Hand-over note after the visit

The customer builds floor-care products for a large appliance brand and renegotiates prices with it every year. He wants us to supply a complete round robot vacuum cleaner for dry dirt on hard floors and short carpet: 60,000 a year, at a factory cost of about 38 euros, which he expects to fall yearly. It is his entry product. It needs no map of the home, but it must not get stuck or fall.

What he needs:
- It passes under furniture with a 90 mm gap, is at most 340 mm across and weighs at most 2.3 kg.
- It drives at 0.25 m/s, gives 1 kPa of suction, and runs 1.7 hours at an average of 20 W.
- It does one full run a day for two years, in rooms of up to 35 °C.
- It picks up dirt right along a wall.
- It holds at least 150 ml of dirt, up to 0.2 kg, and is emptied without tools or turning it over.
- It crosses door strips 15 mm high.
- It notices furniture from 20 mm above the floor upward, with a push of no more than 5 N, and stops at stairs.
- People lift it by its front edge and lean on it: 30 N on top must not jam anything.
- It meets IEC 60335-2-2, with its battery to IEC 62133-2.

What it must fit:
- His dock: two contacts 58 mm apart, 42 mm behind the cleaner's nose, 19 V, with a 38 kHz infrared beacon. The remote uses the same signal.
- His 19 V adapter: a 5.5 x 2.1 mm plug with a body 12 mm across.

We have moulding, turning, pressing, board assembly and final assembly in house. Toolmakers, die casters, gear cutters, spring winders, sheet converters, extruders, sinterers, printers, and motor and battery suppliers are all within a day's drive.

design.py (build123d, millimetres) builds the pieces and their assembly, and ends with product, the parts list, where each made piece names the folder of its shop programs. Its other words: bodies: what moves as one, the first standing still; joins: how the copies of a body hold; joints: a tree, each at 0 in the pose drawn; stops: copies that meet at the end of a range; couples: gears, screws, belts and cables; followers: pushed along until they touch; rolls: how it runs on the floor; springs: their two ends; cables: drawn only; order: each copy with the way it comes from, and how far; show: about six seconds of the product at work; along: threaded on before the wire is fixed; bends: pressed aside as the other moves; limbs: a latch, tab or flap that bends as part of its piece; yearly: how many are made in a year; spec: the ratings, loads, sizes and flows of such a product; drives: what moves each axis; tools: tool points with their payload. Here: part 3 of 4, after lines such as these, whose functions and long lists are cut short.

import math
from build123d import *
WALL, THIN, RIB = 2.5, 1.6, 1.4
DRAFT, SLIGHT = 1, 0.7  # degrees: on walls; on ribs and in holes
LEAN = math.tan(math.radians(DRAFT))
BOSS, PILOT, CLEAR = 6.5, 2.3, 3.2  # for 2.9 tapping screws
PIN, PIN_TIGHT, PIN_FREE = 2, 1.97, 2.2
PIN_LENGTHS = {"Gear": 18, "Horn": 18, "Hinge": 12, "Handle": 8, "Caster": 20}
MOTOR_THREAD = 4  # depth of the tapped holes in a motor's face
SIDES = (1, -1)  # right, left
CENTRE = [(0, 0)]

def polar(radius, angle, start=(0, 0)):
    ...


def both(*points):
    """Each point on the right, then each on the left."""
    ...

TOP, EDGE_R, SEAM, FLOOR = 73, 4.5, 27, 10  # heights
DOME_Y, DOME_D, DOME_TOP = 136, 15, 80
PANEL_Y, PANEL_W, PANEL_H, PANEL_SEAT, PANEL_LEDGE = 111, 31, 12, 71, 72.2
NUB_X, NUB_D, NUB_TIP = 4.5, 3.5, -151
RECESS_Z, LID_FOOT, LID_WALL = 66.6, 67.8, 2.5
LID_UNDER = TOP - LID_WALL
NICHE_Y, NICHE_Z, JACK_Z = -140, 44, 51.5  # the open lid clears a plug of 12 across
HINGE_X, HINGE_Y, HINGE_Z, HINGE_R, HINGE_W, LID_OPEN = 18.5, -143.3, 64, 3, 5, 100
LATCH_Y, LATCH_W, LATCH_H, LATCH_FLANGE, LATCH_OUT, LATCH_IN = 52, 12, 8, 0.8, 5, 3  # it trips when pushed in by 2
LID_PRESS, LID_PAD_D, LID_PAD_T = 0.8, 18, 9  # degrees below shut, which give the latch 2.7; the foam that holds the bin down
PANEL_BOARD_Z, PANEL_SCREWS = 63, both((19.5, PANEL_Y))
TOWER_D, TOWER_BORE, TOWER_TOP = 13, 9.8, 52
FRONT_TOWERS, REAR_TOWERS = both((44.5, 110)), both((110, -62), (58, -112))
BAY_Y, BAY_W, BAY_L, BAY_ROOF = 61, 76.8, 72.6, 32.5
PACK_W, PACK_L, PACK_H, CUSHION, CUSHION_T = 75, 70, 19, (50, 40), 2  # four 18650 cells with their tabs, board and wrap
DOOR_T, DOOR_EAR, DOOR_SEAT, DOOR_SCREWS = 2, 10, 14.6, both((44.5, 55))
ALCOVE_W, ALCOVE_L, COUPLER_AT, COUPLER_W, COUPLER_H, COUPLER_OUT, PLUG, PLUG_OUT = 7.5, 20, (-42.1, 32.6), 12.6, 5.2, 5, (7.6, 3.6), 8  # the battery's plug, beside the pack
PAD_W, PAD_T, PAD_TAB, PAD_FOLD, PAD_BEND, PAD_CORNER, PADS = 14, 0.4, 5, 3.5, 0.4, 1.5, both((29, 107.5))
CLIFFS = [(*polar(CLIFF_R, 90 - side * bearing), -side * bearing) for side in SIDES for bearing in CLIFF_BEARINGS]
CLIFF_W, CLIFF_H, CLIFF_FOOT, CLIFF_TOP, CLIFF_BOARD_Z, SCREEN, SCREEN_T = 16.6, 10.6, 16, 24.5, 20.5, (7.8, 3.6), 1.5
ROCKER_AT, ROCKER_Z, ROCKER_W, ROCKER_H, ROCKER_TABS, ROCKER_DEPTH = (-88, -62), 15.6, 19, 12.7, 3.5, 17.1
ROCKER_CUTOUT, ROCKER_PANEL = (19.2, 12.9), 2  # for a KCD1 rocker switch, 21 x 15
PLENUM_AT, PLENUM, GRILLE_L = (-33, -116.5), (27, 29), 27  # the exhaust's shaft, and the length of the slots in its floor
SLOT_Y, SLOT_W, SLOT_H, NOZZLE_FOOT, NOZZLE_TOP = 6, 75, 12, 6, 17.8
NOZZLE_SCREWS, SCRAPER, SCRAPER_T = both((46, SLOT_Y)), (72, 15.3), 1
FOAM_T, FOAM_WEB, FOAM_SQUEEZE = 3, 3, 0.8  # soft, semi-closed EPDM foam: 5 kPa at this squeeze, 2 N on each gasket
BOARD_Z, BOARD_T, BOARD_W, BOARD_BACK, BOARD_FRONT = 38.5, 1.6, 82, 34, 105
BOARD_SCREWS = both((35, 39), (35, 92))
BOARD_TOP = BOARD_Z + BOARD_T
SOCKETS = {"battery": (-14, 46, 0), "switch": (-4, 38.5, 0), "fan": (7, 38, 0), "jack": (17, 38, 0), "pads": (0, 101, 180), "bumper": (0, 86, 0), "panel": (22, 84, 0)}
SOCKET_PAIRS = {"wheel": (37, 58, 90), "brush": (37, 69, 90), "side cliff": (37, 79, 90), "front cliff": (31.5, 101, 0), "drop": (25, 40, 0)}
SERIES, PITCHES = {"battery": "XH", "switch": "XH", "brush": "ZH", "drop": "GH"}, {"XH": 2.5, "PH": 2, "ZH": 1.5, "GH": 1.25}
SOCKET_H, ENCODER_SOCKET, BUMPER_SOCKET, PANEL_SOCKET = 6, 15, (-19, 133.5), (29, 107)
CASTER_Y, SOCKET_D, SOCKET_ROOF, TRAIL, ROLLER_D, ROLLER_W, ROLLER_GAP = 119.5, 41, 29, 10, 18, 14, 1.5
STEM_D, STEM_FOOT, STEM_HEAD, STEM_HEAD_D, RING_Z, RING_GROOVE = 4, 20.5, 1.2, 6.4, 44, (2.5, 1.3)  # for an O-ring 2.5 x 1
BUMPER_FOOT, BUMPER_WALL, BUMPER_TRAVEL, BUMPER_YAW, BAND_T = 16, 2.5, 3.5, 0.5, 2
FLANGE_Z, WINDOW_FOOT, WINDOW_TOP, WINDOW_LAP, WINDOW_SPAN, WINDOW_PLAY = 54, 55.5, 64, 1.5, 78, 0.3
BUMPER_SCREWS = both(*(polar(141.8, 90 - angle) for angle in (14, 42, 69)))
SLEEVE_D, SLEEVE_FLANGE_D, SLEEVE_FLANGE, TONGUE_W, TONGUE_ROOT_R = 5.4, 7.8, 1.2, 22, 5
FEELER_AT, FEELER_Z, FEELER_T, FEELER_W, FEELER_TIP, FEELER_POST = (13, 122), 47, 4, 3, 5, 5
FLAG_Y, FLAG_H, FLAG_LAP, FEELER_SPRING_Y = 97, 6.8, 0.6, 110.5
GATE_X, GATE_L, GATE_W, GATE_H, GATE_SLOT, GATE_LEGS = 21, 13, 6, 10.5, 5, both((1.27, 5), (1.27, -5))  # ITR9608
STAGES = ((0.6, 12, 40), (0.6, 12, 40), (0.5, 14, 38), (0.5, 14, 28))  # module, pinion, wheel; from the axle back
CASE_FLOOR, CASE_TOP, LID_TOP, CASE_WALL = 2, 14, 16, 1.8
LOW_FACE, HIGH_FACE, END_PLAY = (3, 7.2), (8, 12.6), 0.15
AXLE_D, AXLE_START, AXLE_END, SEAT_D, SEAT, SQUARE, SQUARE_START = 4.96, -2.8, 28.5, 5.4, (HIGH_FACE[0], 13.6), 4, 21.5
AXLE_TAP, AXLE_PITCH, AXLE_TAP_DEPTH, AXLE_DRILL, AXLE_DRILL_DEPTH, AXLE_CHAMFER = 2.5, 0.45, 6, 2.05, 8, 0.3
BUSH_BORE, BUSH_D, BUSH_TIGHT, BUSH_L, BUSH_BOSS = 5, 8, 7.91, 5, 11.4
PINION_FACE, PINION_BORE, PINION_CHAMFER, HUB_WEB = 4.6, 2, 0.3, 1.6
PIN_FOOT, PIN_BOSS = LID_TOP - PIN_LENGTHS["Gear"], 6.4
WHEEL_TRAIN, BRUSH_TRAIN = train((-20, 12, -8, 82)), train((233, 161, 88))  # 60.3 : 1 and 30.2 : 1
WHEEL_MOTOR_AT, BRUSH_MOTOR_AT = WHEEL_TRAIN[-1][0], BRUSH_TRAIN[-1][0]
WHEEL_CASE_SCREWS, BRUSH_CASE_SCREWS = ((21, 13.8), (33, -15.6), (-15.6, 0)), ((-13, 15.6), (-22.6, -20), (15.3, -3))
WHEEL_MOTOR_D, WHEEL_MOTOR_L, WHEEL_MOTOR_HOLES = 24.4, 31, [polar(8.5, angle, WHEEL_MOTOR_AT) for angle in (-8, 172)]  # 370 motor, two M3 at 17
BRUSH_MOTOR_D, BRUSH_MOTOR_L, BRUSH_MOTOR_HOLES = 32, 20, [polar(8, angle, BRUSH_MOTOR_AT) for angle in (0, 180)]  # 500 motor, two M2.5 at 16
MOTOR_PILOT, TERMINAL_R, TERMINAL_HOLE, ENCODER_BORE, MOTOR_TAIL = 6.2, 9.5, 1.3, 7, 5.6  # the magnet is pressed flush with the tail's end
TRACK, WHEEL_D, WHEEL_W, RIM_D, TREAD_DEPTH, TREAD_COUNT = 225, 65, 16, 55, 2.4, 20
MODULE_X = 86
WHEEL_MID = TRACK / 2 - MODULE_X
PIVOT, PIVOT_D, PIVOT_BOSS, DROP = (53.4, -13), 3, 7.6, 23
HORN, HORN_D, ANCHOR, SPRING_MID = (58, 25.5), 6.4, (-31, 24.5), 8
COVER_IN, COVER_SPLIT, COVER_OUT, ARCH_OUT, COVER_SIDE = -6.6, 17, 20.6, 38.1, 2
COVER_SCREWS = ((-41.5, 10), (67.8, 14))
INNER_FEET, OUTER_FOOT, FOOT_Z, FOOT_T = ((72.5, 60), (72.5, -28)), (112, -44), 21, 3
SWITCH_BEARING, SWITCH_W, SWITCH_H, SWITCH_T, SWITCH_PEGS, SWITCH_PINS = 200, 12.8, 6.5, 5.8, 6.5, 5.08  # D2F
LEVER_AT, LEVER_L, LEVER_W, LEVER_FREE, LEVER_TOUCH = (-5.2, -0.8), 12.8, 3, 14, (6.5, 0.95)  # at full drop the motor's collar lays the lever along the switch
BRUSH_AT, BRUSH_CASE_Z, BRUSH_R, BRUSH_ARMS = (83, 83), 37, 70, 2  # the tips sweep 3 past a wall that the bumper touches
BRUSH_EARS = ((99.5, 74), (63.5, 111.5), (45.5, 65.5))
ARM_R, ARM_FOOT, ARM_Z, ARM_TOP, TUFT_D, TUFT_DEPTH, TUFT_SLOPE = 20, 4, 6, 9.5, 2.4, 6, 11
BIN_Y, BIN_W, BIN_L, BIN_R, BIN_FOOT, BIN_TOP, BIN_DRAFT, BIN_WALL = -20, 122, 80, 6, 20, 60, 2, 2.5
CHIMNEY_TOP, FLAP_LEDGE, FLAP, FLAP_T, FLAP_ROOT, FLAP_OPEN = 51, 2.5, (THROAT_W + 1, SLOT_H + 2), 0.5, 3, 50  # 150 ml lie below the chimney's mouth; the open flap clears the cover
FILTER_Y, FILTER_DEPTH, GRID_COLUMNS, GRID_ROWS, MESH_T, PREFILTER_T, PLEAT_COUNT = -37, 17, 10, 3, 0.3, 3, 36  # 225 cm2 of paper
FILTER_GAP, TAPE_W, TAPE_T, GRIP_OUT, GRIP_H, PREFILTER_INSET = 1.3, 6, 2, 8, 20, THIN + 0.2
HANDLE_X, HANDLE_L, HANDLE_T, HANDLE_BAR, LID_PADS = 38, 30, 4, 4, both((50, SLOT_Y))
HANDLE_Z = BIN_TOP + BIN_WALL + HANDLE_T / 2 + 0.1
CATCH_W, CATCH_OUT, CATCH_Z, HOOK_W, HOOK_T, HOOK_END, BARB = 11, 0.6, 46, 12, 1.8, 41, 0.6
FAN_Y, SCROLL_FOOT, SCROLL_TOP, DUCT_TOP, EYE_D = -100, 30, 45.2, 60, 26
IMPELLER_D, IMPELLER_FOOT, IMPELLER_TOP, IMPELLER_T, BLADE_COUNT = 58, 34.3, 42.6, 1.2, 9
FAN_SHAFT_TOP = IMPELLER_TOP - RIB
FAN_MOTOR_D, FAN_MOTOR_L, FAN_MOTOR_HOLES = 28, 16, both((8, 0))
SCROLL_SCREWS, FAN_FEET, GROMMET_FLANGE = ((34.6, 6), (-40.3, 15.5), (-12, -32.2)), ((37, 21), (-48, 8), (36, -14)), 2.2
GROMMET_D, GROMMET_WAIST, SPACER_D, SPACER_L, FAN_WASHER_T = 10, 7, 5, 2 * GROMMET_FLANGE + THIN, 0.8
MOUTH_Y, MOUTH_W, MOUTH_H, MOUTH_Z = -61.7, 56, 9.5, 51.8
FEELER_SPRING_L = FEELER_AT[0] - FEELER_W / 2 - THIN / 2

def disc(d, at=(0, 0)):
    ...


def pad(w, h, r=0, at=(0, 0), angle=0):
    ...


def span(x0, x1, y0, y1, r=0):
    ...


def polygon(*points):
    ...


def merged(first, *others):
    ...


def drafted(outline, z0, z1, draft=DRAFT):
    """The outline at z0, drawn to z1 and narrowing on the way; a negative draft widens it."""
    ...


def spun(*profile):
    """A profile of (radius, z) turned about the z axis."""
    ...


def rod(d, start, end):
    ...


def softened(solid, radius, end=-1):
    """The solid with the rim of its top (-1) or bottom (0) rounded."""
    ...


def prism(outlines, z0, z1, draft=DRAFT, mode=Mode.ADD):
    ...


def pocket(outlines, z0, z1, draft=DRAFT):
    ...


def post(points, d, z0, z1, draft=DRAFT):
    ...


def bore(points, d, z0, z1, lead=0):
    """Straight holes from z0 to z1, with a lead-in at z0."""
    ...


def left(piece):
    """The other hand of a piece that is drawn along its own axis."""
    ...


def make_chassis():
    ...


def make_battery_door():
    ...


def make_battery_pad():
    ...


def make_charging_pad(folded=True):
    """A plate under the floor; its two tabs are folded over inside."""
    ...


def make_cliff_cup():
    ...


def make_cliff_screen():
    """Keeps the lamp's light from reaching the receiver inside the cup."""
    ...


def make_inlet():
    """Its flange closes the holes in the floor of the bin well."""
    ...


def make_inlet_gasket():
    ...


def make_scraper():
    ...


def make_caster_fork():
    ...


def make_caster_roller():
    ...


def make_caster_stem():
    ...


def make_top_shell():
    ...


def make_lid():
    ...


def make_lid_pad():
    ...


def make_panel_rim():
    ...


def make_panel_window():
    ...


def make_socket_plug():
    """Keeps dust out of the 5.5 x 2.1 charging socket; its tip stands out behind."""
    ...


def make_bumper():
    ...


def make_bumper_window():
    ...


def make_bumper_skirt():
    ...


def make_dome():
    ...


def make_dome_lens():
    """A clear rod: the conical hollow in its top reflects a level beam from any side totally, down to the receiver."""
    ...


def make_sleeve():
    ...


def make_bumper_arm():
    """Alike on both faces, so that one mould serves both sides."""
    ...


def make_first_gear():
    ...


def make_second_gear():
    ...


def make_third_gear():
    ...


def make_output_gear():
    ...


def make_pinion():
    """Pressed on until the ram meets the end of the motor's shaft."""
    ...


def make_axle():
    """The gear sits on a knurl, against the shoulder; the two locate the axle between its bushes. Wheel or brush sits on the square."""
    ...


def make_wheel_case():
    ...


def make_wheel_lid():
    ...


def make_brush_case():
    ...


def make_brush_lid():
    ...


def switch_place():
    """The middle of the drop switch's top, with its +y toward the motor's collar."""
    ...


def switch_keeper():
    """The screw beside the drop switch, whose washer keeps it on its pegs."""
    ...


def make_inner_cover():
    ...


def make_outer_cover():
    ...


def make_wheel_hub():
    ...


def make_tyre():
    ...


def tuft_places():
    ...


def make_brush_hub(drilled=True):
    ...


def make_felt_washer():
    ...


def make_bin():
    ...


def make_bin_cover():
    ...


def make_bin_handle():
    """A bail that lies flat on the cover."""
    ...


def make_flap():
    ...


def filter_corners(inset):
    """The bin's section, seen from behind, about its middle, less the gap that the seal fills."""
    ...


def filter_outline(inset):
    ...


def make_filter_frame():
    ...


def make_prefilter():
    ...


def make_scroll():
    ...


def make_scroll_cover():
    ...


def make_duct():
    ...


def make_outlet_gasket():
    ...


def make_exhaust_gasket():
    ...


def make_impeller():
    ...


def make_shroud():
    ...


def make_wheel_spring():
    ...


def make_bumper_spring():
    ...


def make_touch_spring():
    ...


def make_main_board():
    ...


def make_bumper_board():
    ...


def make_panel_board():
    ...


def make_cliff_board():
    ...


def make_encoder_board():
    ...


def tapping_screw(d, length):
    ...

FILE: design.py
def machine_screw(d, length):
    head, high = {2.5: (5, 2.1), 3: (5.6, 2.4)}[d]
    return spun((0, -length), (0.38 * d, -length), (d / 2, 0.12 * d - length), (d / 2, 0), (head / 2, 0), (head / 2, 0.45 * high), (0.29 * head, high), (0, high))


def dowel(d, length):
    c = d / 10
    return spun((0, 0), (d / 2 - c, 0), (d / 2, c), (d / 2, length - c), (d / 2 - c, length), (0, length))


def ring(hole, d, length):
    return spun((hole / 2, 0), (d / 2, 0), (d / 2, length), (hole / 2, length))


def motor(d, length, screw, pitch, terminals):
    """The can, with its face on z = 0."""
    with BuildPart() as part:
        add(softened(drafted(disc(d), 0, -length, 0), 1))
        post(CENTRE, MOTOR_PILOT, 0, 1.5, 0)
        post(both((TERMINAL_R, 0)), 1.1, -length, -length - terminals, 0)
        bore(CENTRE, PINION_BORE + 0.1, 1.5, -length)
        bore(both((pitch / 2, 0)), screw, 0, -MOTOR_THREAD)
    return part.part


def motor_shaft(tail, tip):
    r = PINION_BORE / 2 + 0.02  # the size over its knurl, all along
    return spun((0, tail), (r - 0.2, tail), (r, tail + 0.2), (r, tip - 0.2), (r - 0.2, tip), (0, tip))


def battery_pack():
    with BuildPart() as part:
        with BuildSketch(Plane.XZ):
            RectangleRounded(PACK_W, PACK_H, 8)
        extrude(amount=PACK_L / 2, both=True)
    return part.part


def microswitch():
    with BuildPart() as part:
        prism(span(-SWITCH_W / 2, SWITCH_W / 2, -SWITCH_H, 0), -SWITCH_T / 2, SWITCH_T / 2, 0)
        prism([span(x - 0.45, x + 0.45, -SWITCH_H - 3, -SWITCH_H) for x in (-SWITCH_PINS, 0, SWITCH_PINS)], -0.2, 0.2, 0)
        pocket(pad(2, 2, 0, LEVER_AT), -LEVER_W / 2 - 0.1, LEVER_W / 2 + 0.1, 0)
        bore([LEVER_AT], 1.1, -SWITCH_T / 2 + 0.4, SWITCH_T / 2 - 0.4)
        bore(both((SWITCH_PEGS / 2, -5)), 2, -SWITCH_T / 2, SWITCH_T / 2)
    return part.part


def switch_lever():
    """About its pivot, as it lies when pressed."""
    high = LEVER_TOUCH[1] - LEVER_AT[1]
    with BuildPart() as part:
        prism(merged(span(-0.15, LEVER_L, high - 0.3, high), span(-0.15, 0.15, 0, high)), -LEVER_W / 2, LEVER_W / 2, 0)
        post(CENTRE, 1, -SWITCH_T / 2 + 0.5, SWITCH_T / 2 - 0.5, 0)
    return part.part


def light_gate():
    with BuildPart() as part:
        prism(pad(GATE_W, GATE_L), 0, GATE_H, 0)
        pocket(pad(GATE_W, GATE_SLOT), GATE_H, 3, 0)
        post(GATE_LEGS, 0.7, 0, -BOARD_T - 1, 0)
    return part.part


def rocker_switch():
    with BuildPart() as part:
        prism(pad(21, 15), 0, 2, 0)
        clip_in(ROCKER_W, ROCKER_H, 1, -11, ROCKER_PANEL)
        prism(pad(ROCKER_W, ROCKER_H), -5, -11, 0)
        prism([pad(0.8, 4.8, 0, at) for at in both((ROCKER_TABS, 0))], -11, -ROCKER_DEPTH, 0)
        add(Solid.extrude(Plane.XZ.offset(-5) * polygon((-8.3, 2), (8.3, 2), (8.3, 5.1), (-8.3, 3.1)), (0, -10, 0)))
    return part.part


def charging_socket():
    return spun((0, -13), (3.25, -13), (3.25, -8), (4, -8), (4, 0), (5, 0), (5, 2), (2.85, 2), (2.85, -8), (1, -8), (1, 0), (0, 0))


def socket_nut():
    with BuildPart() as part:
        with BuildSketch():
            RegularPolygon(6.5, 6, major_radius=False)
            Circle(4, mode=Mode.SUBTRACT)
        extrude(amount=4)
    return part.part


def o_ring(hole, cord):
    return Solid.make_torus((hole + cord) / 2, cord / 2)


def clip_in(w, h, top, end, wall):
    """A housing with a barbed spring arm at each side, which catches behind a wall that starts at z = 0."""
    x, barb = w / 2, -wall - 0.05
    arm = polygon((0, top), (x, top), (x, barb), (x + BARB, barb), (x, barb - 2.4), (x - 0.8, barb - 2.4), (x - 0.8, top - 1), (0, top - 1))
    arm = Solid.extrude(Plane.XZ.offset(-h / 2) * arm, (0, -h, 0))
    prism(pad(w - 3.2, h), top, end, 0)
    add([arm, arm.mirror(Plane.YZ)])


def push_latch():
    with BuildPart() as part:
        prism(pad(LATCH_W + 2.4, LATCH_H + 2.4, 1), 0, LATCH_FLANGE, 0)
        clip_in(LATCH_W, LATCH_H, LATCH_FLANGE, -15, WALL + 3 - LATCH_FLANGE)
        bore(CENTRE, 6.1, LATCH_FLANGE, -10)
    return part.part


def battery_socket():
    with BuildPart() as part:
        clip_in(COUPLER_W, COUPLER_H, COUPLER_OUT, -WALL - 3, WALL)
        prism(pad(COUPLER_W - 3.2, COUPLER_H + 1.4), 0, 1, 0)
        pocket(pad(PLUG[0] - 0.03, PLUG[1] - 0.03), COUPLER_OUT, -1, 0)
    return part.part


def grommet():
    hole, waist, rim, upper = SPACER_D / 2, GROMMET_WAIST / 2, GROMMET_D / 2, GROMMET_FLANGE + THIN
    return spun((hole, 0), (rim, 0), (rim, GROMMET_FLANGE), (waist, GROMMET_FLANGE), (waist, upper), (rim, upper), (rim, SPACER_L), (hole, SPACER_L))


def tuft():
    reach, fall = BRUSH_R - ARM_R, ARM_Z - 0.32
    bent, length = polar(math.hypot(reach, fall), 90 + TUFT_SLOPE - math.degrees(math.atan2(fall, reach)))
    with BuildPart() as part:
        add(rod(TUFT_D + 0.08, (0, 0, 0.2 - TUFT_DEPTH), (0, 0, 4)))
        add([rod(0.6, (0, 0.8 * k, 3.8), (bent, 2.4 * k, length)) for k in (-1, 0, 1)])
        add([rod(0.6, (0.7 * way, 0.45 * k, 3.8), (bent + 0.4 * way - 0.2, 1.2 * k, length - 1)) for k in SIDES for way in SIDES])
    return part.part


def filter_seal():
    band = drafted(filter_outline(-TAPE_T), FILTER_DEPTH, 0, SLIGHT) - drafted(filter_outline(0), FILTER_DEPTH, 0, SLIGHT)
    return (band & drafted(disc(2 * BIN_W), (FILTER_DEPTH - TAPE_W) / 2, (FILTER_DEPTH + TAPE_W) / 2, 0)).solid()


def pleated_filter():
    depth, half = FILTER_DEPTH - RIB - MESH_T - PREFILTER_T, BIN_W / 2 - 8.5
    folds = [(half * (k / PLEAT_COUNT - 1), 0.3 + (depth - 1.8) * (k % 2)) for k in range(2 * PLEAT_COUNT + 1)]
    paper = polygon(*folds, *((x, z + 1.2) for x, z in folds[::-1]))
    high = 2 * filter_corners(THIN + 1)[2][1]
    with BuildPart() as part:
        prism(filter_outline(THIN - 0.03) - pad(2 * half - 0.4, high - 0.4), depth, 0, SLIGHT)
        add(Solid.extrude(Plane.XZ.offset(-high / 2) * paper, (0, -high, 0)))
    return part.part


# ================================================================ Places
def wheel_frame(side):
    return Plane((side * MODULE_X, 0, WHEEL_D / 2), (0, 1, 0), (side, 0, 0)).location


def brush_frame(side):
    return Plane((side * BRUSH_AT[0], BRUSH_AT[1], BRUSH_CASE_Z), (side, 0, 0), (0, 0, -1)).location


def on(frame, side, at=(0, 0), z=0, angle=0):
    """A place in a drive's own frame; the left drive is the mirror image of the right."""
    return frame(side) * Pos(at[0], side * at[1], z) * Rot(0, 0, side * angle)


def point(place):
    return [round(v, 3) for v in place.position]


def toward(start, end):
    return Plane(start, z_dir=Vector(end) - Vector(start)).location


def spring_ends(side):
    bearing = math.degrees(math.atan2(HORN[1] - ANCHOR[1], HORN[0] - ANCHOR[0]))
    ends = polar(PIVOT_D / 2, bearing, ANCHOR), polar(-PIN / 2, bearing, HORN)
    return [point(on(wheel_frame, side, at, SPRING_MID)) for at in ends]


def feeler_spring_ends(side):
    return [[side * x, FEELER_SPRING_Y, FEELER_Z] for x in (THIN / 2, THIN / 2 + FEELER_SPRING_L)]


def drop_switch(side):
    at = switch_place().position
    return on(wheel_frame, side, (at.X, at.Y), at.Z, SWITCH_BEARING) * Rot(0, 0, 90) * Rot(0, 180 * (side < 0), 0)


def encoder(side):
    return on(wheel_frame, side, WHEEL_MOTOR_AT, -WHEEL_MOTOR_L, -8) * (Rot(0, 180, 0) if side > 0 else Rot(180, 0, 0))


def brush(side):
    return Pos(side * BRUSH_AT[0], BRUSH_AT[1]) * Rot(0, 0, -side * 45)


DRIVES = [(frame, side, shafts) for frame, shafts in ((wheel_frame, WHEEL_TRAIN), (brush_frame, BRUSH_TRAIN)) for side in SIDES]
DOWN = Rot(180, 0, 0)
FAN = Pos(0, FAN_Y)
COUPLER = Pos(*COUPLER_AT, BAY_ROOF) * Rot(0, 0, 90) * DOWN
FILTER = Plane((0, FILTER_Y, (BIN_TOP + BIN_FOOT + BIN_WALL) / 2), (1, 0, 0), (0, -1, 0)).location
SOCKET = Pos(NUB_X, NICHE_Y - (RECESS_Z - JACK_Z) * LEAN, JACK_Z) * Rot(90 - DRAFT, 0, 0)

if __name__ == "__main__":
    pinion, axle, hub, tyre, brush_hub = make_pinion(), make_axle(), make_wheel_hub(), make_tyre(), make_brush_hub()
    first_gear, second_gear, third_gear, output_gear = make_first_gear(), make_second_gear(), make_third_gear(), make_output_gear()
    wheel_case, wheel_lid, brush_case, brush_lid = make_wheel_case(), make_wheel_lid(), make_brush_case(), make_brush_lid()
    inner_cover, outer_cover = make_inner_cover(), make_outer_cover()
    charging_pad, cliff_cup, cliff_board, encoder_board = make_charging_pad(), make_cliff_cup(), make_cliff_board(), make_encoder_board()
    sleeve, bumper_arm, felt = make_sleeve(), make_bumper_arm(), make_felt_washer()
    wheel_spring, bumper_spring = make_wheel_spring(), make_bumper_spring()
    wheel_motor, wheel_shaft = motor(WHEEL_MOTOR_D, WHEEL_MOTOR_L, 3, 17, 2.6), motor_shaft(-WHEEL_MOTOR_L - MOTOR_TAIL, LOW_FACE[1])
    brush_motor, brush_shaft = motor(BRUSH_MOTOR_D, BRUSH_MOTOR_L, 2.5, 16, 2), motor_shaft(-BRUSH_MOTOR_L + 1, HIGH_FACE[1])
    small_screw, medium_screw, screw, long_screw = tapping_screw(2.2, 6.5), tapping_screw(2.2, 9.5), tapping_screw(2.9, 9.5), tapping_screw(2.9, 13)
    m3x5, m25x5, m25x6 = machine_screw(3, 5), machine_screw(2.5, 5), machine_screw(2.5, 6)
    pin, long_pin = {name: dowel(PIN, length) for name, length in PIN_LENGTHS.items()}, dowel(PIVOT_D, 28)
    bush, magnet, small_washer, washer = ring(BUSH_BORE, BUSH_D, BUSH_L), ring(PINION_BORE, 14, 2), ring(2.7, 6, 0.5), ring(CLEAR, 9, FAN_WASHER_T)
    switch, lever, gate, mount, bristles = microswitch(), switch_lever(), light_gate(), grommet(), tuft()
    spacer, cliff_screen, lid_pad = ring(CLEAR, SPACER_D, SPACER_L), make_cliff_screen(), make_lid_pad()
    feeler_top = FEELER_Z + FEELER_T / 2 + 0.3
    assembly = Compound(children=[
        Location() * make_chassis(),  # Chassis-1
        Location() * make_top_shell(),  # Top shell-1
        Location() * make_lid(),  # Lid-1
        *[Pos(*at, LID_UNDER - LID_PAD_T) * lid_pad for at in LID_PADS],  # Lid pad
        Location() * make_bumper(),  # Bumper-1
        Location() * make_bumper_window(),  # Bumper window-1
        Location() * make_bumper_skirt(),  # Bumper skirt-1
        Pos(0, DOME_Y) * make_dome(),  # Dome-1
        Pos(0, DOME_Y) * make_dome_lens(),  # Dome lens-1
        Pos(0, 0, FLANGE_Z) * make_bumper_board(),  # Bumper board-1
        *[Pos(*at, TOWER_TOP) * DOWN * medium_screw for at in BUMPER_SCREWS],  # Bumper screw
        *[Pos(*at) * sleeve for at in FRONT_TOWERS],  # Sleeve
        *[Pos(*at, TOWER_TOP - WALL - SLEEVE_FLANGE) * DOWN * long_screw for at in FRONT_TOWERS],  # Sleeve screw
        *[Pos(*at, TOWER_TOP - WALL) * DOWN * screw for at in REAR_TOWERS],  # Shell screw
        *[Pos(*at, FEELER_Z) * Rot(0, 180 * (at[0] < 0), 0) * bumper_arm for at in both(FEELER_AT)],  # Bumper arm
        *[toward(*feeler_spring_ends(side)) * bumper_spring for side in SIDES],  # Bumper spring
        *[Pos(*at, feeler_top) * small_washer for at in both(FEELER_AT)],  # Arm washer
        *[Pos(*at, feeler_top + 0.5) * small_screw for at in both(FEELER_AT)],  # Arm screw
        Pos(0, PANEL_Y) * make_panel_rim(),  # Panel rim-1
        Pos(0, PANEL_Y) * make_panel_window(),  # Panel window-1
        Pos(0, 0, PANEL_BOARD_Z) * make_panel_board(),  # Panel board-1
        Pos(0, PANEL_Y, PANEL_BOARD_Z + BOARD_T) * make_touch_spring(),  # Touch spring-1
        *[Pos(*at, PANEL_BOARD_Z) * DOWN * small_screw for at in PANEL_SCREWS],  # Panel screw
        *[Pos(side * (HINGE_X - PIN_LENGTHS["Hinge"] / 2), HINGE_Y, HINGE_Z) * Rot(0, side * 90, 0) * pin["Hinge"] for side in SIDES],  # Hinge pin
        Pos(0, LATCH_Y, RECESS_Z - LATCH_FLANGE) * push_latch(),  # Latch-1
        Pos(0, LATCH_Y, RECESS_Z - 7.5) * dowel(6, LID_UNDER - RECESS_Z + 6.7),  # Latch plunger-1
        Pos(0, LATCH_Y, LID_UNDER - 0.8) * ring(0.8, 10, 0.8),  # Strike-1
        SOCKET * charging_socket(),  # Charging socket-1
        SOCKET * Pos(0, 0, -WALL - 4) * socket_nut(),  # Socket nut-1

        SOCKET * Pos(0, 0, 2) * make_socket_plug(),  # Socket plug-1
        Pos(0, 0, BOARD_Z) * make_main_board(),  # Main board-1
        *[Pos(side * GATE_X, FLAG_Y, BOARD_TOP) * gate for side in SIDES],  # Bumper gate
        *[Pos(*at, BOARD_TOP) * small_screw for at in BOARD_SCREWS],  # Board screw
        Pos(0, BAY_Y, FLOOR + DOOR_T + PACK_H / 2) * battery_pack(),  # Battery-1
        Pos(0, BAY_Y, FLOOR + DOOR_T + PACK_H) * make_battery_pad(),  # Battery pad-1
        COUPLER * battery_socket(),  # Battery socket-1
        COUPLER * drafted(pad(*PLUG), -1, PLUG_OUT, 0),  # Battery plug-1
        Location() * make_battery_door(),  # Battery door-1
        *[Pos(*at, DOOR_SEAT - THIN) * DOWN * screw for at in DOOR_SCREWS],  # Door screw
        Pos(*ROCKER_AT, ROCKER_Z) * DOWN * rocker_switch(),  # Main switch-1
        *[Pos(*at, FLOOR) * charging_pad for at in PADS],  # Charging pad
        *[Pos(x, y) * Rot(0, 0, angle) * cliff_cup for x, y, angle in CLIFFS],  # Cliff cup
        *[Pos(x, y, CLIFF_BOARD_Z + 1) * Rot(0, 0, angle) * DOWN * cliff_board for x, y, angle in CLIFFS],  # Cliff board
        *[Pos(x, y, CLIFF_BOARD_Z - SCREEN[1] / 2) * Rot(0, 0, angle) * Plane.YZ.offset(-SCREEN_T / 2).location * cliff_screen for x, y, angle in CLIFFS],  # Cliff screen
        Pos(0, SLOT_Y) * make_inlet(),  # Inlet-1
        Pos(0, SLOT_Y, NOZZLE_TOP) * make_inlet_gasket(),  # Inlet gasket-1
        Pos(0, SLOT_Y - SLOT_H / 2 - THIN, NOZZLE_TOP - THIN) * Rot(90 + DRAFT, 0, 0) * Pos(0, -SCRAPER[1] / 2 - 0.1) * make_scraper(),  # Scraper-1
        *[Pos(*at, NOZZLE_TOP) * small_screw for at in NOZZLE_SCREWS],  # Inlet screw
        Pos(0, CASTER_Y) * make_caster_fork(),  # Caster fork-1
        Pos(0, CASTER_Y) * make_caster_stem(),  # Caster stem-1
        Pos(0, CASTER_Y, RING_Z + RING_GROOVE[1] / 2) * o_ring(RING_GROOVE[0], 1),  # Caster ring-1
        Pos(0, CASTER_Y - TRAIL, ROLLER_D / 2) * Rot(0, 90, 0) * make_caster_roller(),  # Caster roller-1
        Pos(-PIN_LENGTHS["Caster"] / 2, CASTER_Y - TRAIL, ROLLER_D / 2) * Rot(0, 90, 0) * pin["Caster"],  # Caster pin-1
        wheel_frame(1) * wheel_case,  # Wheel case-1
        wheel_frame(-1) * left(wheel_case),  # Wheel case left-1
        wheel_frame(1) * wheel_lid,  # Wheel lid-1
        wheel_frame(-1) * left(wheel_lid),  # Wheel lid left-1
        wheel_frame(1) * inner_cover,  # Inner cover-1
        wheel_frame(-1) * left(inner_cover),  # Inner cover left-1
        wheel_frame(1) * outer_cover,  # Outer cover-1
        wheel_frame(-1) * left(outer_cover),  # Outer cover left-1
        brush_frame(1) * brush_case,  # Brush case-1
        brush_frame(-1) * left(brush_case),  # Brush case left-1
        brush_frame(1) * brush_lid,  # Brush lid-1
        brush_frame(-1) * left(brush_lid),  # Brush lid left-1
        *[on(frame, side, angle=45 if frame is brush_frame else 0) * axle for frame, side, _ in DRIVES],  # Axle
        *[on(frame, side) * output_gear for frame, side, _ in DRIVES],  # Output gear
        *[on(frame, side, shafts[1][0], 0, shafts[1][1]) * third_gear for frame, side, shafts in DRIVES],  # Third gear
        *[on(frame, side, shafts[2][0], 0, shafts[2][1]) * second_gear for frame, side, shafts in DRIVES],  # Second gear
        *[on(frame, side, shafts[3][0], 0, shafts[3][1]) * first_gear for frame, side, shafts in DRIVES[:2]],  # First gear
        *[on(frame, side, shafts[-1][0], (LOW_FACE if frame is wheel_frame else HIGH_FACE)[1] - PINION_FACE, shafts[-1][1]) * pinion for frame, side, shafts in DRIVES],  # Pinion
        *[on(frame, side, at, 0 if at == shafts[-2][0] else PIN_FOOT) * pin["Gear"] for frame, side, shafts in DRIVES for at, _ in shafts[1:-1]],  # Gear pin
        *[on(frame, side, z=z) * bush for frame, side, _ in DRIVES for z in (CASE_FLOOR - BUSH_L, CASE_TOP)],  # Bush
        *[on(frame, side, at, LID_TOP) * small_screw for frame, side, _ in DRIVES for at in (WHEEL_CASE_SCREWS if frame is wheel_frame else BRUSH_CASE_SCREWS)],  # Case screw
        *[on(frame, side, z=AXLE_END + HUB_WEB) * m25x6 for frame, side, _ in DRIVES],  # Axle screw
        *[on(wheel_frame, side, WHEEL_MOTOR_AT, 0, -8) * wheel_motor for side in SIDES],  # Wheel motor
        *[on(wheel_frame, side, WHEEL_MOTOR_AT) * wheel_shaft for side in SIDES],  # Wheel motor shaft
        *[on(wheel_frame, side, at, CASE_FLOOR) * m3x5 for side in SIDES for at in WHEEL_MOTOR_HOLES],  # Wheel motor screw
        *[encoder(side) * encoder_board for side in SIDES],  # Encoder board
        *[on(wheel_frame, side, WHEEL_MOTOR_AT, -WHEEL_MOTOR_L - MOTOR_TAIL) * magnet for side in SIDES],  # Encoder magnet
        *[on(wheel_frame, side, z=WHEEL_MID) * hub for side in SIDES],  # Wheel hub
        *[on(wheel_frame, side, z=WHEEL_MID) * tyre for side in SIDES],  # Tyre
        *[on(wheel_frame, side, HORN, PIN_FOOT) * pin["Horn"] for side in SIDES],  # Horn pin
        *[on(wheel_frame, side, at, COVER_IN - 0.4) * long_pin for side in SIDES for at in (PIVOT, ANCHOR)],  # Cover pin
        *[toward(*spring_ends(side)) * wheel_spring for side in SIDES],  # Wheel spring
        *[on(wheel_frame, side, at, COVER_SPLIT + 2) * small_screw for side in SIDES for at in COVER_SCREWS],  # Cover screw
        *[Pos(*at, FOOT_Z + FOOT_T) * screw for at in both(*INNER_FEET, OUTER_FOOT)],  # Foot screw
        *[drop_switch(side) * switch for side in SIDES],  # Drop switch
        *[drop_switch(side) * Pos(*LEVER_AT) * Rot(0, 0, LEVER_FREE) * lever for side in SIDES],  # Drop lever
        *[on(wheel_frame, side, switch_keeper(), COVER_IN - SWITCH_T) * DOWN * small_washer for side in SIDES],  # Switch washer
        *[on(wheel_frame, side, switch_keeper(), COVER_IN - SWITCH_T - 0.5) * DOWN * small_screw for side in SIDES],  # Switch screw
        *[on(brush_frame, side, BRUSH_MOTOR_AT) * brush_motor for side in SIDES],  # Brush motor
        *[on(brush_frame, side, BRUSH_MOTOR_AT) * brush_shaft for side in SIDES],  # Brush motor shaft
        *[on(brush_frame, side, at, CASE_FLOOR) * m25x5 for side in SIDES for at in BRUSH_MOTOR_HOLES],  # Brush motor screw
        *[Pos(*at, BRUSH_CASE_Z - CASE_TOP) * small_screw for at in both(*BRUSH_EARS)],  # Ear screw
        *[on(brush_frame, side, z=CASE_TOP + BUSH_L + 1) * felt for side in SIDES],  # Felt washer
        *[brush(side) * brush_hub for side in SIDES],  # Brush hub
        *[brush(side) * place * bristles for side in SIDES for place in tuft_places()],  # Tuft
        FAN * make_scroll(),  # Scroll-1
        FAN * make_scroll_cover(),  # Scroll cover-1
        FAN * make_duct(),  # Duct-1
        FAN * make_impeller(),  # Impeller-1
        FAN * make_shroud(),  # Shroud-1
        FAN * Pos(0, 0, SCROLL_FOOT) * motor(FAN_MOTOR_D, FAN_MOTOR_L, 2.5, 16, 0.6),  # Fan motor-1
        FAN * Pos(0, 0, SCROLL_FOOT) * motor_shaft(1 - FAN_MOTOR_L, FAN_SHAFT_TOP - SCROLL_FOOT),  # Fan motor shaft-1
        *[FAN * Pos(*at, SCROLL_FOOT + THIN) * m25x5 for at in FAN_MOTOR_HOLES],  # Fan motor screw
        *[FAN * Pos(*at, SCROLL_TOP + THIN) * small_screw for at in SCROLL_SCREWS],  # Scroll screw
        *[FAN * Pos(*at, SCROLL_FOOT - GROMMET_FLANGE) * mount for at in FAN_FEET],  # Grommet
        *[FAN * Pos(*at, SCROLL_FOOT - GROMMET_FLANGE) * spacer for at in FAN_FEET],  # Fan spacer
        *[FAN * Pos(*at, SCROLL_FOOT + THIN + GROMMET_FLANGE) * washer for at in FAN_FEET],  # Fan washer
        *[FAN * Pos(*at, SCROLL_FOOT + THIN + GROMMET_FLANGE + FAN_WASHER_T) * long_screw for at in FAN_FEET],  # Fan screw
        Pos(0, MOUTH_Y, SCROLL_TOP + THIN) * Rot(BIN_DRAFT - 90, 0, 0) * Pos(0, SCROLL_TOP + THIN - MOUTH_Z) * make_outlet_gasket(),  # Outlet gasket-1
        Pos(*PLENUM_AT, SCROLL_FOOT - FOAM_T) * make_exhaust_gasket(),  # Exhaust gasket-1
        Location() * make_bin(),  # Bin-1
        Location() * make_bin_cover(),  # Bin cover-1
        Location() * make_bin_handle(),  # Bin handle-1
        *[Pos(side * (HANDLE_X - HANDLE_BAR - 0.4), BIN_Y, HANDLE_Z) * Rot(0, side * 90, 0) * pin["Handle"] for side in SIDES],  # Handle pin
        Pos(0, SLOT_Y, CHIMNEY_TOP) * make_flap(),  # Flap-1
        FILTER * make_filter_frame(),  # Filter frame-1
        FILTER * filter_seal(),  # Filter seal-1
        FILTER * Pos(0, 0, RIB) * drafted(filter_outline(PREFILTER_INSET), 0, MESH_T, 0),  # Mesh-1
        FILTER * Pos(0, 0, RIB + MESH_T) * make_prefilter(),  # Prefilter-1
        FILTER * Pos(0, 0, RIB + MESH_T + PREFILTER_T) * pleated_filter(),  # Pleated filter-1
    ])


# ================================================================ Product
X, Y, Z = [1, 0, 0], [0, 1, 0], [0, 0, 1]
ABOVE, BELOW = Z, [0, 0, -1]
HANDS = ((1, "right", 1, ""), (-1, "left", 2, " left"))  # side, its name, number of its copies, suffix of its mirrored pieces
WHITE, BLACK = "white plastic", "black plastic"


def made(name, material, finish, **more):
    return {name: {"folder": name.lower().replace(" ", "_"), "material": material, "finish": finish, **more}}


def bought(name, sold_as, **more):
    return {name: {"bought": sold_as, **more}}


def copies(name, count, group=1):
    """The copies of the first, second, ... group of that many."""
    return [f"{name}-{(group - 1) * count + k + 1}" for k in range(count)]


def put(what, way, travel=25, **more):
    return {"put": [what] if isinstance(what, str) else what, "from": way, "travel": travel, **more}


def group(name, first, *steps):
    return {"group": name, "steps": [{"put": [first] if isinstance(first, str) else first}, *steps]}


def back(way):
    return [-v for v in way]


def tapped(d, pitch, spacing):
    return [{"male": False, "d": d, "pitch": pitch, "from": [x, y, 0], "to": [x, y, -MOTOR_THREAD]} for x, y in both((spacing / 2, 0))]


def hinge(name, carrier, at, axis, **more):
    return {"name": name, "type": "hinge", "on": carrier, "moves": name, "at": at, "axis": axis, **more}


def slide(name, carrier, at, axis, travel, **more):
    return {"name": name, "type": "slide", "on": carrier, "moves": name, "at": at, "axis": axis, "range": travel, **more}


pieces = {}
for name in ("Top shell", "Lid", "Bumper", "Bumper skirt"):
    pieces |= made(name, "ABS", WHITE)
for name in ("Chassis", "Battery door", "Scroll", "Scroll cover", "Duct"):
    pieces |= made(name, "ABS", BLACK)
for name in ("Wheel case", "Wheel lid", "Inner cover", "Outer cover", "Brush case", "Brush lid"):
    pieces |= made(name, "ABS", BLACK) | made(f"{name} left", "ABS", BLACK)
for name in ("First gear", "Third gear", "Sleeve", "Bumper arm"):
    pieces |= made(name, "acetal (POM)", BLACK if name == "Bumper arm" else WHITE)
for name in ("Second gear", "Output gear"):
    pieces |= made(name, "PA6", "#e6dfc8 plastic")
for name in ("Wheel hub", "Impeller", "Shroud", "Bin handle", "Filter frame"):
    pieces |= made(name, "ABS", "grey plastic")
for name in ("Main board", "Bumper board", "Panel board", "Cliff board", "Encoder board"):
    pieces |= made(name, "FR4", "green plastic")
for name in ("Wheel spring", "Bumper spring"):
    pieces |= made(name, "spring steel", "steel")
for name in ("Inlet gasket", "Outlet gasket", "Exhaust gasket", "Lid pad", "Battery pad", "Prefilter", "Cliff screen"):
    pieces |= made(name, "foam", "black foam")
for name in ("Bin", "Bin cover"):
    pieces |= made(name, "PC", "clear")
for name in ("Dome", "Bumper window", "Cliff cup"):  # a dye that passes infrared and stops daylight
    pieces |= made(name, "PC", BLACK)
for piece in (
    made("Dome lens", "acrylic", "clear"), made("Panel window", "acrylic", BLACK), made("Panel rim", "ABS", "grey plastic"),
    made("Socket plug", "TPE", "black rubber"), made("Tyre", "TPE", "dark grey rubber"), made("Inlet", "ABS", "orange plastic"),
    made("Scraper", "rubber NR", "black rubber"), made("Flap", "rubber NR", "black rubber"), made("Felt washer", "felt", "grey felt"),
    made("Caster fork", "acetal (POM)", BLACK), made("Caster roller", "PA6", WHITE), made("Brush hub", "PA6", BLACK),
    made("Caster stem", "cold-heading steel C10C", "zinc steel"), made("Pinion", "brass C360", "brass"), made("Touch spring", "stainless steel 304", "nickel"),
    made("Axle", "stainless steel 303", "stainless steel", threads=[{"male": False, "d": AXLE_TAP, "pitch": AXLE_PITCH, "from": [0, 0, AXLE_END], "to": [0, 0, AXLE_END - AXLE_TAP_DEPTH]}]),
    made("Charging pad", "brass C260", "nickel", set=True),
    bought("Battery", "Li-ion battery pack 4S1P 18650, 14.4 V 3.4 Ah, with protection board and thermistor", finish="blue plastic", grams=210),
    bought("Battery socket", "three-pole snap-in socket, pitch 2.5, 3 A, keyed", finish=WHITE, material="PA6", grams=0.6),
    bought("Battery plug", "three-pole plug, pitch 2.5, 3 A, keyed", finish=WHITE, material="PA6", grams=0.3),
    bought("Wheel motor", "DC motor 370, 12 V 2 W, 4500 rpm, 3.5 mN m, knurled shaft with a tail", finish="zinc steel", material="steel", grams=50, threads=tapped(3, 0.5, 17)),
    bought("Wheel motor shaft", "DC motor 370, 12 V 2 W, 4500 rpm, 3.5 mN m, knurled shaft with a tail", finish="steel", material="steel", grams=1.1),
    bought("Brush motor", "DC motor 500, 12 V 1 W, 4500 rpm, 1.5 mN m, knurled shaft", finish="zinc steel", material="steel", grams=44, threads=tapped(2.5, 0.45, 16)),
    bought("Brush motor shaft", "DC motor 500, 12 V 1 W, 4500 rpm, 1.5 mN m, knurled shaft", finish="steel", material="steel", grams=0.8),
    bought("Fan motor", "brushless motor with driver, 14.4 V 12 W, 15000 rpm, ball bearings, knurled shaft", finish="zinc steel", material="steel", grams=48, threads=tapped(2.5, 0.45, 16)),
    bought("Fan motor shaft", "brushless motor with driver, 14.4 V 12 W, 15000 rpm, ball bearings, knurled shaft", finish="steel", material="steel", grams=0.7),
    bought("Encoder magnet", "six-pole encoder magnet disc 14 x 2 x 2, plastic-bonded", finish="dark grey plastic", material="ferrite", grams=1),
    bought("Drop switch", "microswitch D2F-01L with hinge lever, 30 V 0.1 A", finish=BLACK, material="plastic", grams=0.5),
    bought("Drop lever", "microswitch D2F-01L with hinge lever, 30 V 0.1 A", finish="stainless steel", material="steel", grams=0.1),
    bought("Bumper gate", "slotted optical switch ITR9608-F", finish=BLACK, material="plastic", grams=0.7),
    bought("Latch", "snap-in magnetic push-to-open latch, 10 N, trips at 2 mm", finish=BLACK, material="acetal (POM)", grams=1.5),
    bought("Latch plunger", "snap-in magnetic push-to-open latch, 10 N, trips at 2 mm", finish="steel", material="steel", grams=1),
    bought("Strike", "steel strike disc 10 x 0.8", finish="zinc steel", material="steel", grams=0.5),
    bought("Cover pin", "ground steel pin 3 x 28, knurled at one end", finish="steel", material="steel", grams=1.55),
    bought("Bush", "sintered bronze bush 5 x 8 x 5", finish="bronze", material="sintered bronze", grams=1),
    bought("Grommet", "rubber damping grommet 5 x 10 x 6.8, for a hole of 7", finish="black rubber", material="rubber", grams=0.4),
    bought("Fan spacer", "spacer sleeve 3.2 x 5 x 6", finish="brass", material="brass", grams=0.6),
    bought("Fan washer", "wide washer 3.2 x 9 x 0.8, DIN 9021", finish="zinc steel", material="steel", grams=0.35),
    bought("Tuft", "nylon bristle tuft 2.4 x 56, with its anchor wire", finish=BLACK, material="PA6", grams=0.3, flexible=True),
    bought("Mesh", "nylon filter mesh, cut to size", finish="white fabric", material="fabric", grams=0.5),
    bought("Pleated filter", "pleated HEPA filter element with foam rim, 111 x 32 x 12", finish="white paper", material="paper", grams=9),
    bought("Filter seal", f"self-adhesive foam tape {TAPE_W} x {TAPE_T}, cut to length", finish="black foam", material="foam", grams=0.4),
    bought("Main switch", "SWITCH rocker"), bought("Charging socket", "JACK 5.5x2.1"), bought("Socket nut", "ISO4035 M8x1"), bought("Caster ring", "ORING 2.5x1"),
    bought("Arm washer", "ISO7089 M2.5"), bought("Switch washer", "ISO7089 M2.5"),
):
    pieces |= piece
for sold_as, names in {
    "TAPPING 2.2x6.5": ("Arm screw", "Panel screw", "Board screw", "Inlet screw", "Case screw", "Cover screw", "Ear screw", "Scroll screw", "Switch screw"),
    "TAPPING 2.2x9.5": ("Bumper screw",), "TAPPING 2.9x9.5": ("Shell screw", "Door screw", "Foot screw"), "TAPPING 2.9x13": ("Sleeve screw", "Fan screw"),
    "ISO7045 M3x5": ("Wheel motor screw",), "ISO7045 M2.5x5": ("Brush motor screw", "Fan motor screw"), "ISO7045 M2.5x6": ("Axle screw",),
}.items():
    for name in names:
        pieces |= bought(name, sold_as)
for name, length in PIN_LENGTHS.items():
    pieces |= bought(f"{name} pin", f"ground steel pin {PIN} x {length}, knurled for its seat", finish="steel", material="steel", grams=round(math.pi * PIN**2 / 4 * length * 0.00785, 2))

bodies = {
    "body": ["Chassis-1"],
    "bumper": ["Bumper-1", "Bumper window-1", "Bumper skirt-1", "Dome-1", "Dome lens-1", "Bumper board-1", *copies("Bumper screw", 6)],
    "lid": ["Lid-1", "Strike-1", *copies("Lid pad", 2)],
    "latch": ["Latch plunger-1"],
    "bin": ["Bin-1", "Bin cover-1", "Flap-1", "Filter frame-1", "Filter seal-1", "Mesh-1", "Prefilter-1", "Pleated filter-1"],
    "handle": ["Bin handle-1", *copies("Handle pin", 2)],
    "caster": ["Caster fork-1", "Caster stem-1", "Caster ring-1", "Caster pin-1"],
    "roller": ["Caster roller-1"],
    "fan": ["Fan motor shaft-1", "Impeller-1", "Shroud-1"],
}
joints = [
    # A hit on one side slides that tongue further than the other: drawn as a yaw at half travel
    slide("bumper", "body", [0, FRONT_TOWERS[0][1], FLANGE_Z], back(Y), {"slide": [0, BUMPER_TRAVEL], "turn": [-BUMPER_YAW, BUMPER_YAW]}, type="turn-slide", about=Z, after={"bumper.slide": BUMPER_TRAVEL / 2}),
    # Shut, the latch's magnet holds the lid; pressed, it trips the latch; open, it leans past upright on its stop
    hinge("lid", "body", [0, HINGE_Y, HINGE_Z], X, range=[-LID_PRESS, LID_OPEN], holds_by="hand"),
    # The plunger follows the strike on its own spring; the heart cam that keeps it in is not drawn
    slide("latch", "body", [0, LATCH_Y, RECESS_Z], BELOW, [-LATCH_OUT, LATCH_IN]),
    slide("bin", "body", [0, BIN_Y, BIN_FOOT], Z, [0, 55], comes_out=True, holds_by="hand", after={"lid": LID_OPEN}),
    hinge("handle", "bin", [0, BIN_Y, HANDLE_Z], X, range=[0, 180], holds_by="hand", after={"lid": LID_OPEN}),
    hinge("caster", "body", [0, CASTER_Y, SOCKET_ROOF], Z),  # it also pulls out by hand, past its O-ring
    hinge("roller", "caster", [0, CASTER_Y - TRAIL, ROLLER_D / 2], back(X)),
    hinge("fan", "body", [0, FAN_Y, IMPELLER_FOOT], Z),
]
joins = [
    ["Dome-1", "Bumper-1", "glue"], ["Dome lens-1", "Dome-1", "glue"], ["Panel rim-1", "Top shell-1", "glue"], ["Panel window-1", "Panel rim-1", "glue"], ["Touch spring-1", "Panel board-1", "solder"],
    ["Latch-1", "Top shell-1", "snap"], ["Strike-1", "Lid-1", "glue"], ["Socket plug-1", "Charging socket-1", "press"], ["Battery socket-1", "Chassis-1", "snap"],
    ["Main switch-1", "Chassis-1", "snap"], ["Exhaust gasket-1", "Scroll-1", "glue"], *([cushion, "Lid-1", "glue"] for cushion in copies("Lid pad", 2)),
    ["Battery plug-1", "Battery socket-1", "press"],  # its contacts and a detent hold it
    ["Battery pad-1", "Battery-1", "glue"], ["Inlet gasket-1", "Inlet-1", "glue"], ["Scraper-1", "Inlet-1", "glue"], ["Outlet gasket-1", "Duct-1", "glue"],
    ["Caster stem-1", "Caster fork-1", "press"], ["Caster pin-1", "Caster fork-1", "press"],
    ["Impeller-1", "Fan motor shaft-1", "press"],
    ["Shroud-1", "Impeller-1", "weld"], ["Duct-1", "Scroll cover-1", "weld"],  # ultrasonic, drawn without the ridges that melt
    ["Bin cover-1", "Bin-1", "snap"], ["Flap-1", "Bin-1", "glue"], ["Pleated filter-1", "Filter frame-1", "press"], ["Filter seal-1", "Filter frame-1", "glue"],
    *([screw, "Fan motor-1", "glue"] for screw in copies("Fan motor screw", 2)),  # thread locker
    *([gate, "Main board-1", "solder"] for gate in copies("Bumper gate", 2)),
    *([pin, "Top shell-1", "press"] for pin in copies("Hinge pin", 2)),
    *([pin, "Bin handle-1", "press"] for pin in copies("Handle pin", 2)),
    *([plate, "Chassis-1", "stake"] for plate in copies("Charging pad", 2)),  # its tabs are folded over
    *([cup, "Chassis-1", "glue"] for cup in copies("Cliff cup", 4)),
    *([sensor, other, "glue"] for name in ("Cliff cup", "Cliff screen") for sensor, other in zip(copies("Cliff board", 4), copies(name, 4))),
]
stops = [
    {"joint": "bumper.slide", "at": 0, "between": ["Bumper skirt-1", "Sleeve-1"]},
    {"joint": "bumper.slide", "at": BUMPER_TRAVEL, "between": ["Bumper skirt-1", "Sleeve-1"]},
    {"joint": "lid", "at": -LID_PRESS, "between": ["Lid-1", "Top shell-1"]},
    {"joint": "lid", "at": LID_OPEN, "between": ["Lid-1", "Top shell-1"]},
]
couples, springs, modules = [], [], []
followers = [{"joint": "latch", "between": ["Latch plunger-1", "Strike-1"], "toward": -1}]
# Wheels: 3.5 mN m (12 at the current limit) x 60.3 x 0.72; brushes: 1.5 (5) mN m x 30.2 x 0.78
drives = [{"joint": "fan", "by": ["Fan motor-1", "Fan motor shaft-1"], "rated": 0.005, "peak": 0.012, "speed": 90000}]


def gear_train(name, carrier, frame, side, n, shafts, case, lid, motor_name, first_pin):
    """Bodies, joints, joins and meshes of one drive; gives the steps that fill its case."""
    out, hand = list(frame(side).z_axis.direction), 2 - (side > 0)
    out = [round(v) for v in out]
    can, shaft = f"{motor_name}-{hand}", f"{motor_name} shaft-{hand}"
    gears = [f"{gear}-{n}" for gear in ("Output gear", "Third gear", "Second gear", "First gear")[: len(shafts) - 1]] + [f"Pinion-{n}"]
    names = [name] + [f"{name} {part}" for part in ("third gear", "second gear", "first gear")[: len(shafts) - 2]] + [f"{name} motor"]
    pins, bushes = [f"Gear pin-{first_pin + k}" for k in range(len(shafts) - 2)], copies("Bush", 2, n)
    axis = back(X) if frame is wheel_frame else [0, 0, side]
    for k, (body, gear, (at, _)) in enumerate(zip(names, gears, shafts)):
        bodies[body] = [gear]
        joints.append(hinge(body, carrier, point(on(frame, side, at, SPRING_MID)), axis))
        if k:
            couples.append({"follows": body, "drive": names[k - 1], "ratio": -STAGES[k - 1][2] / STAGES[k - 1][1], "between": [gear, gears[k - 1]]})
    bodies[name] += [f"Axle-{n}", f"Axle screw-{n}"]
    bodies[names[-1]].append(shaft)
    bodies[carrier] += [case, lid, can, *pins, *bushes, *copies("Case screw", 3, n), *copies(f"{motor_name} screw", 2, hand)]
    joins.extend([[gears[0], f"Axle-{n}", "press"], [gears[-1], shaft, "press"], [bushes[0], case, "press"], [bushes[1], lid, "press"], *([pin, case, "press"] for pin in pins)])
    joins.extend([[f"Axle screw-{n}", f"Axle-{n}", "glue"], *([screw, can, "glue"] for screw in copies(f"{motor_name} screw", 2, hand))])  # thread locker
    prepared = [group(f"{name} axle", f"Axle-{n}", put(gears[0], out)), group(f"{name} lid", lid, put(bushes[1], back(out)))]
    filling = [
        put(bushes[0], out), put([can, shaft], back(out)), put(copies(f"{motor_name} screw", 2, hand), out), put(pins, out), put(gears[-1], out),
        put(gears[1:-1:2], out), put(gears[2], out), put(f"@{name} axle", out),
    ]
    return out, prepared, filling, [put(f"@{name} lid", out), put(copies("Case screw", 3, n), out)]


for side, hand, n, mirrored in HANDS:
    arm, wheel, sweep, feeler, drop = (f"{hand} {part}" for part in ("arm", "wheel", "brush", "bumper arm", "drop switch"))
    case, lid, inner, outer = (f"{part}{mirrored}-1" for part in ("Wheel case", "Wheel lid", "Inner cover", "Outer cover"))
    # Wheel module
    bodies[arm] = [f"Horn pin-{n}", f"Encoder board-{n}"]
    joints.append(hinge(arm, "body", point(on(wheel_frame, side, PIVOT, SPRING_MID)), X, range=[0, DROP], lifted=True))
    out, prepared, filling, closing = gear_train(wheel, arm, wheel_frame, side, n, WHEEL_TRAIN, case, lid, "Wheel motor", 3 * n - 2)
    bodies[wheel] += [f"Wheel hub-{n}", f"Tyre-{n}"]
    bodies[f"{wheel} motor"].append(f"Encoder magnet-{n}")
    bodies[drop] = [f"Drop lever-{n}"]
    joints.append(hinge(drop, "body", point(drop_switch(side) * Pos(*LEVER_AT)), back(X), range=[0, LEVER_FREE + 2]))
    followers.append({"joint": drop, "between": [f"Drop lever-{n}", case], "toward": -1})
    stops += [{"joint": arm, "at": angle, "between": [case, inner]} for angle in (0, DROP)]
    springs.append({"copy": f"Wheel spring-{n}", **dict(zip(("from", "to"), map(list, zip(("body", arm), spring_ends(side)))))})
    joins += [
        [f"Horn pin-{n}", case, "press"], [f"Encoder board-{n}", f"Wheel motor-{n}", "solder"], [f"Encoder magnet-{n}", f"Wheel motor shaft-{n}", "press"],
        [f"Tyre-{n}", f"Wheel hub-{n}", "overmould"], *([pin, inner, "press"] for pin in copies("Cover pin", 2, n)),
    ]
    drives.append({"joint": wheel, "by": [f"Wheel motor-{n}", f"Wheel motor shaft-{n}"], "rated": 0.15, "peak": 0.5, "speed": 450})
    # The tyre is moulded on its hub, not pushed on
    modules += [*prepared, group(wheel, f"Wheel hub-{n}", put(f"Tyre-{n}", out)), group(
        f"{hand} module", case, put(f"Horn pin-{n}", out), *filling, put(inner, back(out), 45), put(copies("Cover pin", 2, n), back(out), 35), put(f"Wheel spring-{n}", out), *closing,
        put(f"@{wheel}", out), put(f"Axle screw-{n}", out), put(outer, out), put(copies("Cover screw", 2, n), out),
        put(f"Encoder board-{n}", back(out)), put(f"Encoder magnet-{n}", back(out)), put([f"Drop switch-{n}", f"Drop lever-{n}"], back(out)),
        put(f"Switch washer-{n}", back(out)), put(f"Switch screw-{n}", back(out)))]
    # Side brush
    case, lid, tufts = f"Brush case{mirrored}-1", f"Brush lid{mirrored}-1", copies("Tuft", BRUSH_ARMS, n)
    out, prepared, filling, closing = gear_train(sweep, "body", brush_frame, side, n + 2, BRUSH_TRAIN, case, lid, "Brush motor", 5 + 2 * n)
    bodies[sweep] += [f"Brush hub-{n}", *tufts]
    joins += [[f"Felt washer-{n}", lid, "glue"], *([bunch, f"Brush hub-{n}", "press"] for bunch in tufts)]  # a tuft's anchor wire bites into the hub
    drives.append({"joint": sweep, "by": [f"Brush motor-{n}", f"Brush motor shaft-{n}"], "rated": 0.035, "peak": 0.11, "speed": 900})
    tufting = [put(bunch, [round(v, 4) for v in (brush(side) * place).z_axis.direction], 12) for bunch, place in zip(tufts, tuft_places())]
    modules += [*prepared, group(f"{sweep} drive", case, *filling, *closing, put(f"Felt washer-{n}", out)), group(sweep, f"Brush hub-{n}", *tufting)]
    # Bumper arm
    bodies[feeler] = [f"Bumper arm-{n}"]
    joints.append(hinge(feeler, "body", [side * FEELER_AT[0], FEELER_AT[1], FEELER_Z], [0, 0, -side], range=[0, 4.5]))
    followers.append({"joint": feeler, "between": [f"Bumper arm-{n}", "Bumper skirt-1"], "toward": -1})
    springs.append({"copy": f"Bumper spring-{n}", **dict(zip(("from", "to"), map(list, zip(("body", feeler), feeler_spring_ends(side)))))})

order = [
    *modules,
    group("caster", "Caster fork-1", put("Caster stem-1", BELOW), put("Caster ring-1", ABOVE, 8), put("Caster roller-1", BELOW), put("Caster pin-1", X, 30)),
    group("impeller", "Impeller-1", put("Shroud-1", ABOVE)),
    group("duct", "Scroll cover-1", put("Duct-1", ABOVE), put("Outlet gasket-1", Y)),
    group("fan", "Scroll-1", put(["Fan motor-1", "Fan motor shaft-1"], BELOW), put(copies("Fan motor screw", 2), ABOVE), put("@impeller", ABOVE),
          put(copies("Grommet", 3), BELOW, 8), put(copies("Fan spacer", 3), ABOVE, 8), put("@duct", ABOVE), put(copies("Scroll screw", 3), ABOVE), put("Exhaust gasket-1", BELOW)),
    group("inlet", "Inlet-1", put("Scraper-1", back(Y)), put("Inlet gasket-1", ABOVE)),
    *(group(f"cliff sensor {n}", f"Cliff cup-{n}", put(f"Cliff screen-{n}", ABOVE), put(f"Cliff board-{n}", ABOVE)) for n in range(1, 5)),
    group("main board", "Main board-1", put(copies("Bumper gate", 2), ABOVE)),
    group("panel board", "Panel board-1", put("Touch spring-1", ABOVE)),
    group("lid", "Lid-1", put("Strike-1", BELOW), put(copies("Lid pad", 2), BELOW)),
    group("top", "Top shell-1", put("Panel rim-1", ABOVE), put("Panel window-1", ABOVE), put("@panel board", BELOW), put(copies("Panel screw", 2), BELOW),
          put(["Latch-1", "Latch plunger-1"], ABOVE), put("Charging socket-1", back(Y)), put("Socket nut-1", Y, 12), put("Socket plug-1", back(Y))),
    group("bumper", "Bumper-1", put("Dome-1", BELOW), put("Dome lens-1", BELOW), put("Bumper window-1", BELOW), put("Bumper board-1", BELOW), put("Bumper skirt-1", BELOW), put(copies("Bumper screw", 6), BELOW, 45)),
    group("battery", "Battery-1", put("Battery pad-1", ABOVE)),
    group("filter", "Filter frame-1", {"put": ["Filter seal-1"], "in_place": "wound"}, put("Mesh-1", back(Y)), put("Prefilter-1", back(Y)), put("Pleated filter-1", back(Y))),
    group("bin cover", "Bin cover-1", put("Bin handle-1", ABOVE), put("Handle pin-1", X), put("Handle pin-2", back(X))),
    group("bin", "Bin-1", put("Flap-1", ABOVE), put("@filter", ABOVE, 45), put("@bin cover", ABOVE)),
    {"put": ["Chassis-1"]},
    put(copies("Charging pad", 2), BELOW), put("Main switch-1", BELOW), put("Battery socket-1", BELOW, 30), *(put(f"@cliff sensor {n}", ABOVE) for n in range(1, 5)),
    put("@inlet", ABOVE), put(copies("Inlet screw", 2), ABOVE),
    put("@right module", ABOVE, 60), put("@left module", ABOVE, 60), put(copies("Foot screw", 6), ABOVE, 50),
    put("@right brush drive", ABOVE, 50), put("@left brush drive", ABOVE, 50), put(copies("Ear screw", 6), ABOVE, 45),
    put("@fan", ABOVE, 45), put(copies("Fan washer", 3), ABOVE), put(copies("Fan screw", 3), ABOVE, 35),
    put("@main board", ABOVE), put(copies("Board screw", 4), ABOVE),
    put(copies("Bumper arm", 2), ABOVE), put(copies("Bumper spring", 2), ABOVE), put(copies("Arm washer", 2), ABOVE), put(copies("Arm screw", 2), ABOVE),
    # The bumper's lead is plugged into the main board and hung out over the front wall; those of panel and socket, with the shell held 100 above
    put("@top", ABOVE, 60), put(copies("Shell screw", 4), BELOW, 55),
    # The bumper takes its plug while it stands 80 off
    put("@bumper", Y, 155), put(copies("Sleeve", 2), BELOW, 50), put(copies("Sleeve screw", 2), BELOW, 55),
    put("Battery plug-1", BELOW), put("@battery", BELOW), put("Battery door-1", BELOW), put(copies("Door screw", 2), BELOW),
    put("@caster", BELOW, 35), put("@right brush", BELOW), put("@left brush", BELOW), put(copies("Axle screw", 2, 2), BELOW),
    put("@bin", ABOVE, 55), put("@lid", ABOVE), put("Hinge pin-1", X, 30), put("Hinge pin-2", back(X), 30),
]


def lead(d, colours, *stations, moving=None):
    """A bundle of cores, one for each colour, along straight runs and bends; its first station is on the moving body, if there is one."""
    colours, points = colours.split(), [Vector(p) for p in stations]
    ways = [(b - a).normalized() for a, b in zip(points, points[1:])]
    spread = d / 2 / math.sin(math.pi / len(colours)) + 0.02 if len(colours) > 1 else 0
    rounded = lambda v: [round(c, 3) for c in v]
    cores = []
    for k, colour in enumerate(colours):
        aside = Plane((0, 0, 0), z_dir=ways[0]).x_dir.rotate(Axis((0, 0, 0), ways[0]), 360 * k / len(colours)) * spread
        through = [(points[0] + aside, ways[0])]
        for corner, before, after in zip(points[1:], ways, ways[1:]):
            angle = before.get_angle(after)
            tangent = (3.2 * d + spread) * math.tan(math.radians(angle) / 2)
            through.append((corner - before * tangent + aside, before))
            aside = aside.rotate(Axis((0, 0, 0), before.cross(after)), angle)
            through.append((corner + after * tangent + aside, after))
        through.append((points[-1] + aside, ways[-1]))
        if moving:
            del through[1:3]  # this stretch hangs free
        cores.append({"d": d, "finish": f"{colour} rubber", "through": [[moving if moving and not n else "body", rounded(at), rounded(way)] for n, (at, way) in enumerate(through)]})
    return cores


def into(socket, z, side=1, pole=0):
    """The last two stations of a lead: over its socket on the main board, and down into it."""
    x, y, angle = (SOCKETS | SOCKET_PAIRS)[socket]
    at = polar(pole * PITCHES[SERIES.get(socket, "PH")] / 2, angle, (side * x, y))
    return (*at, z), (*at, BOARD_TOP + SOCKET_H)
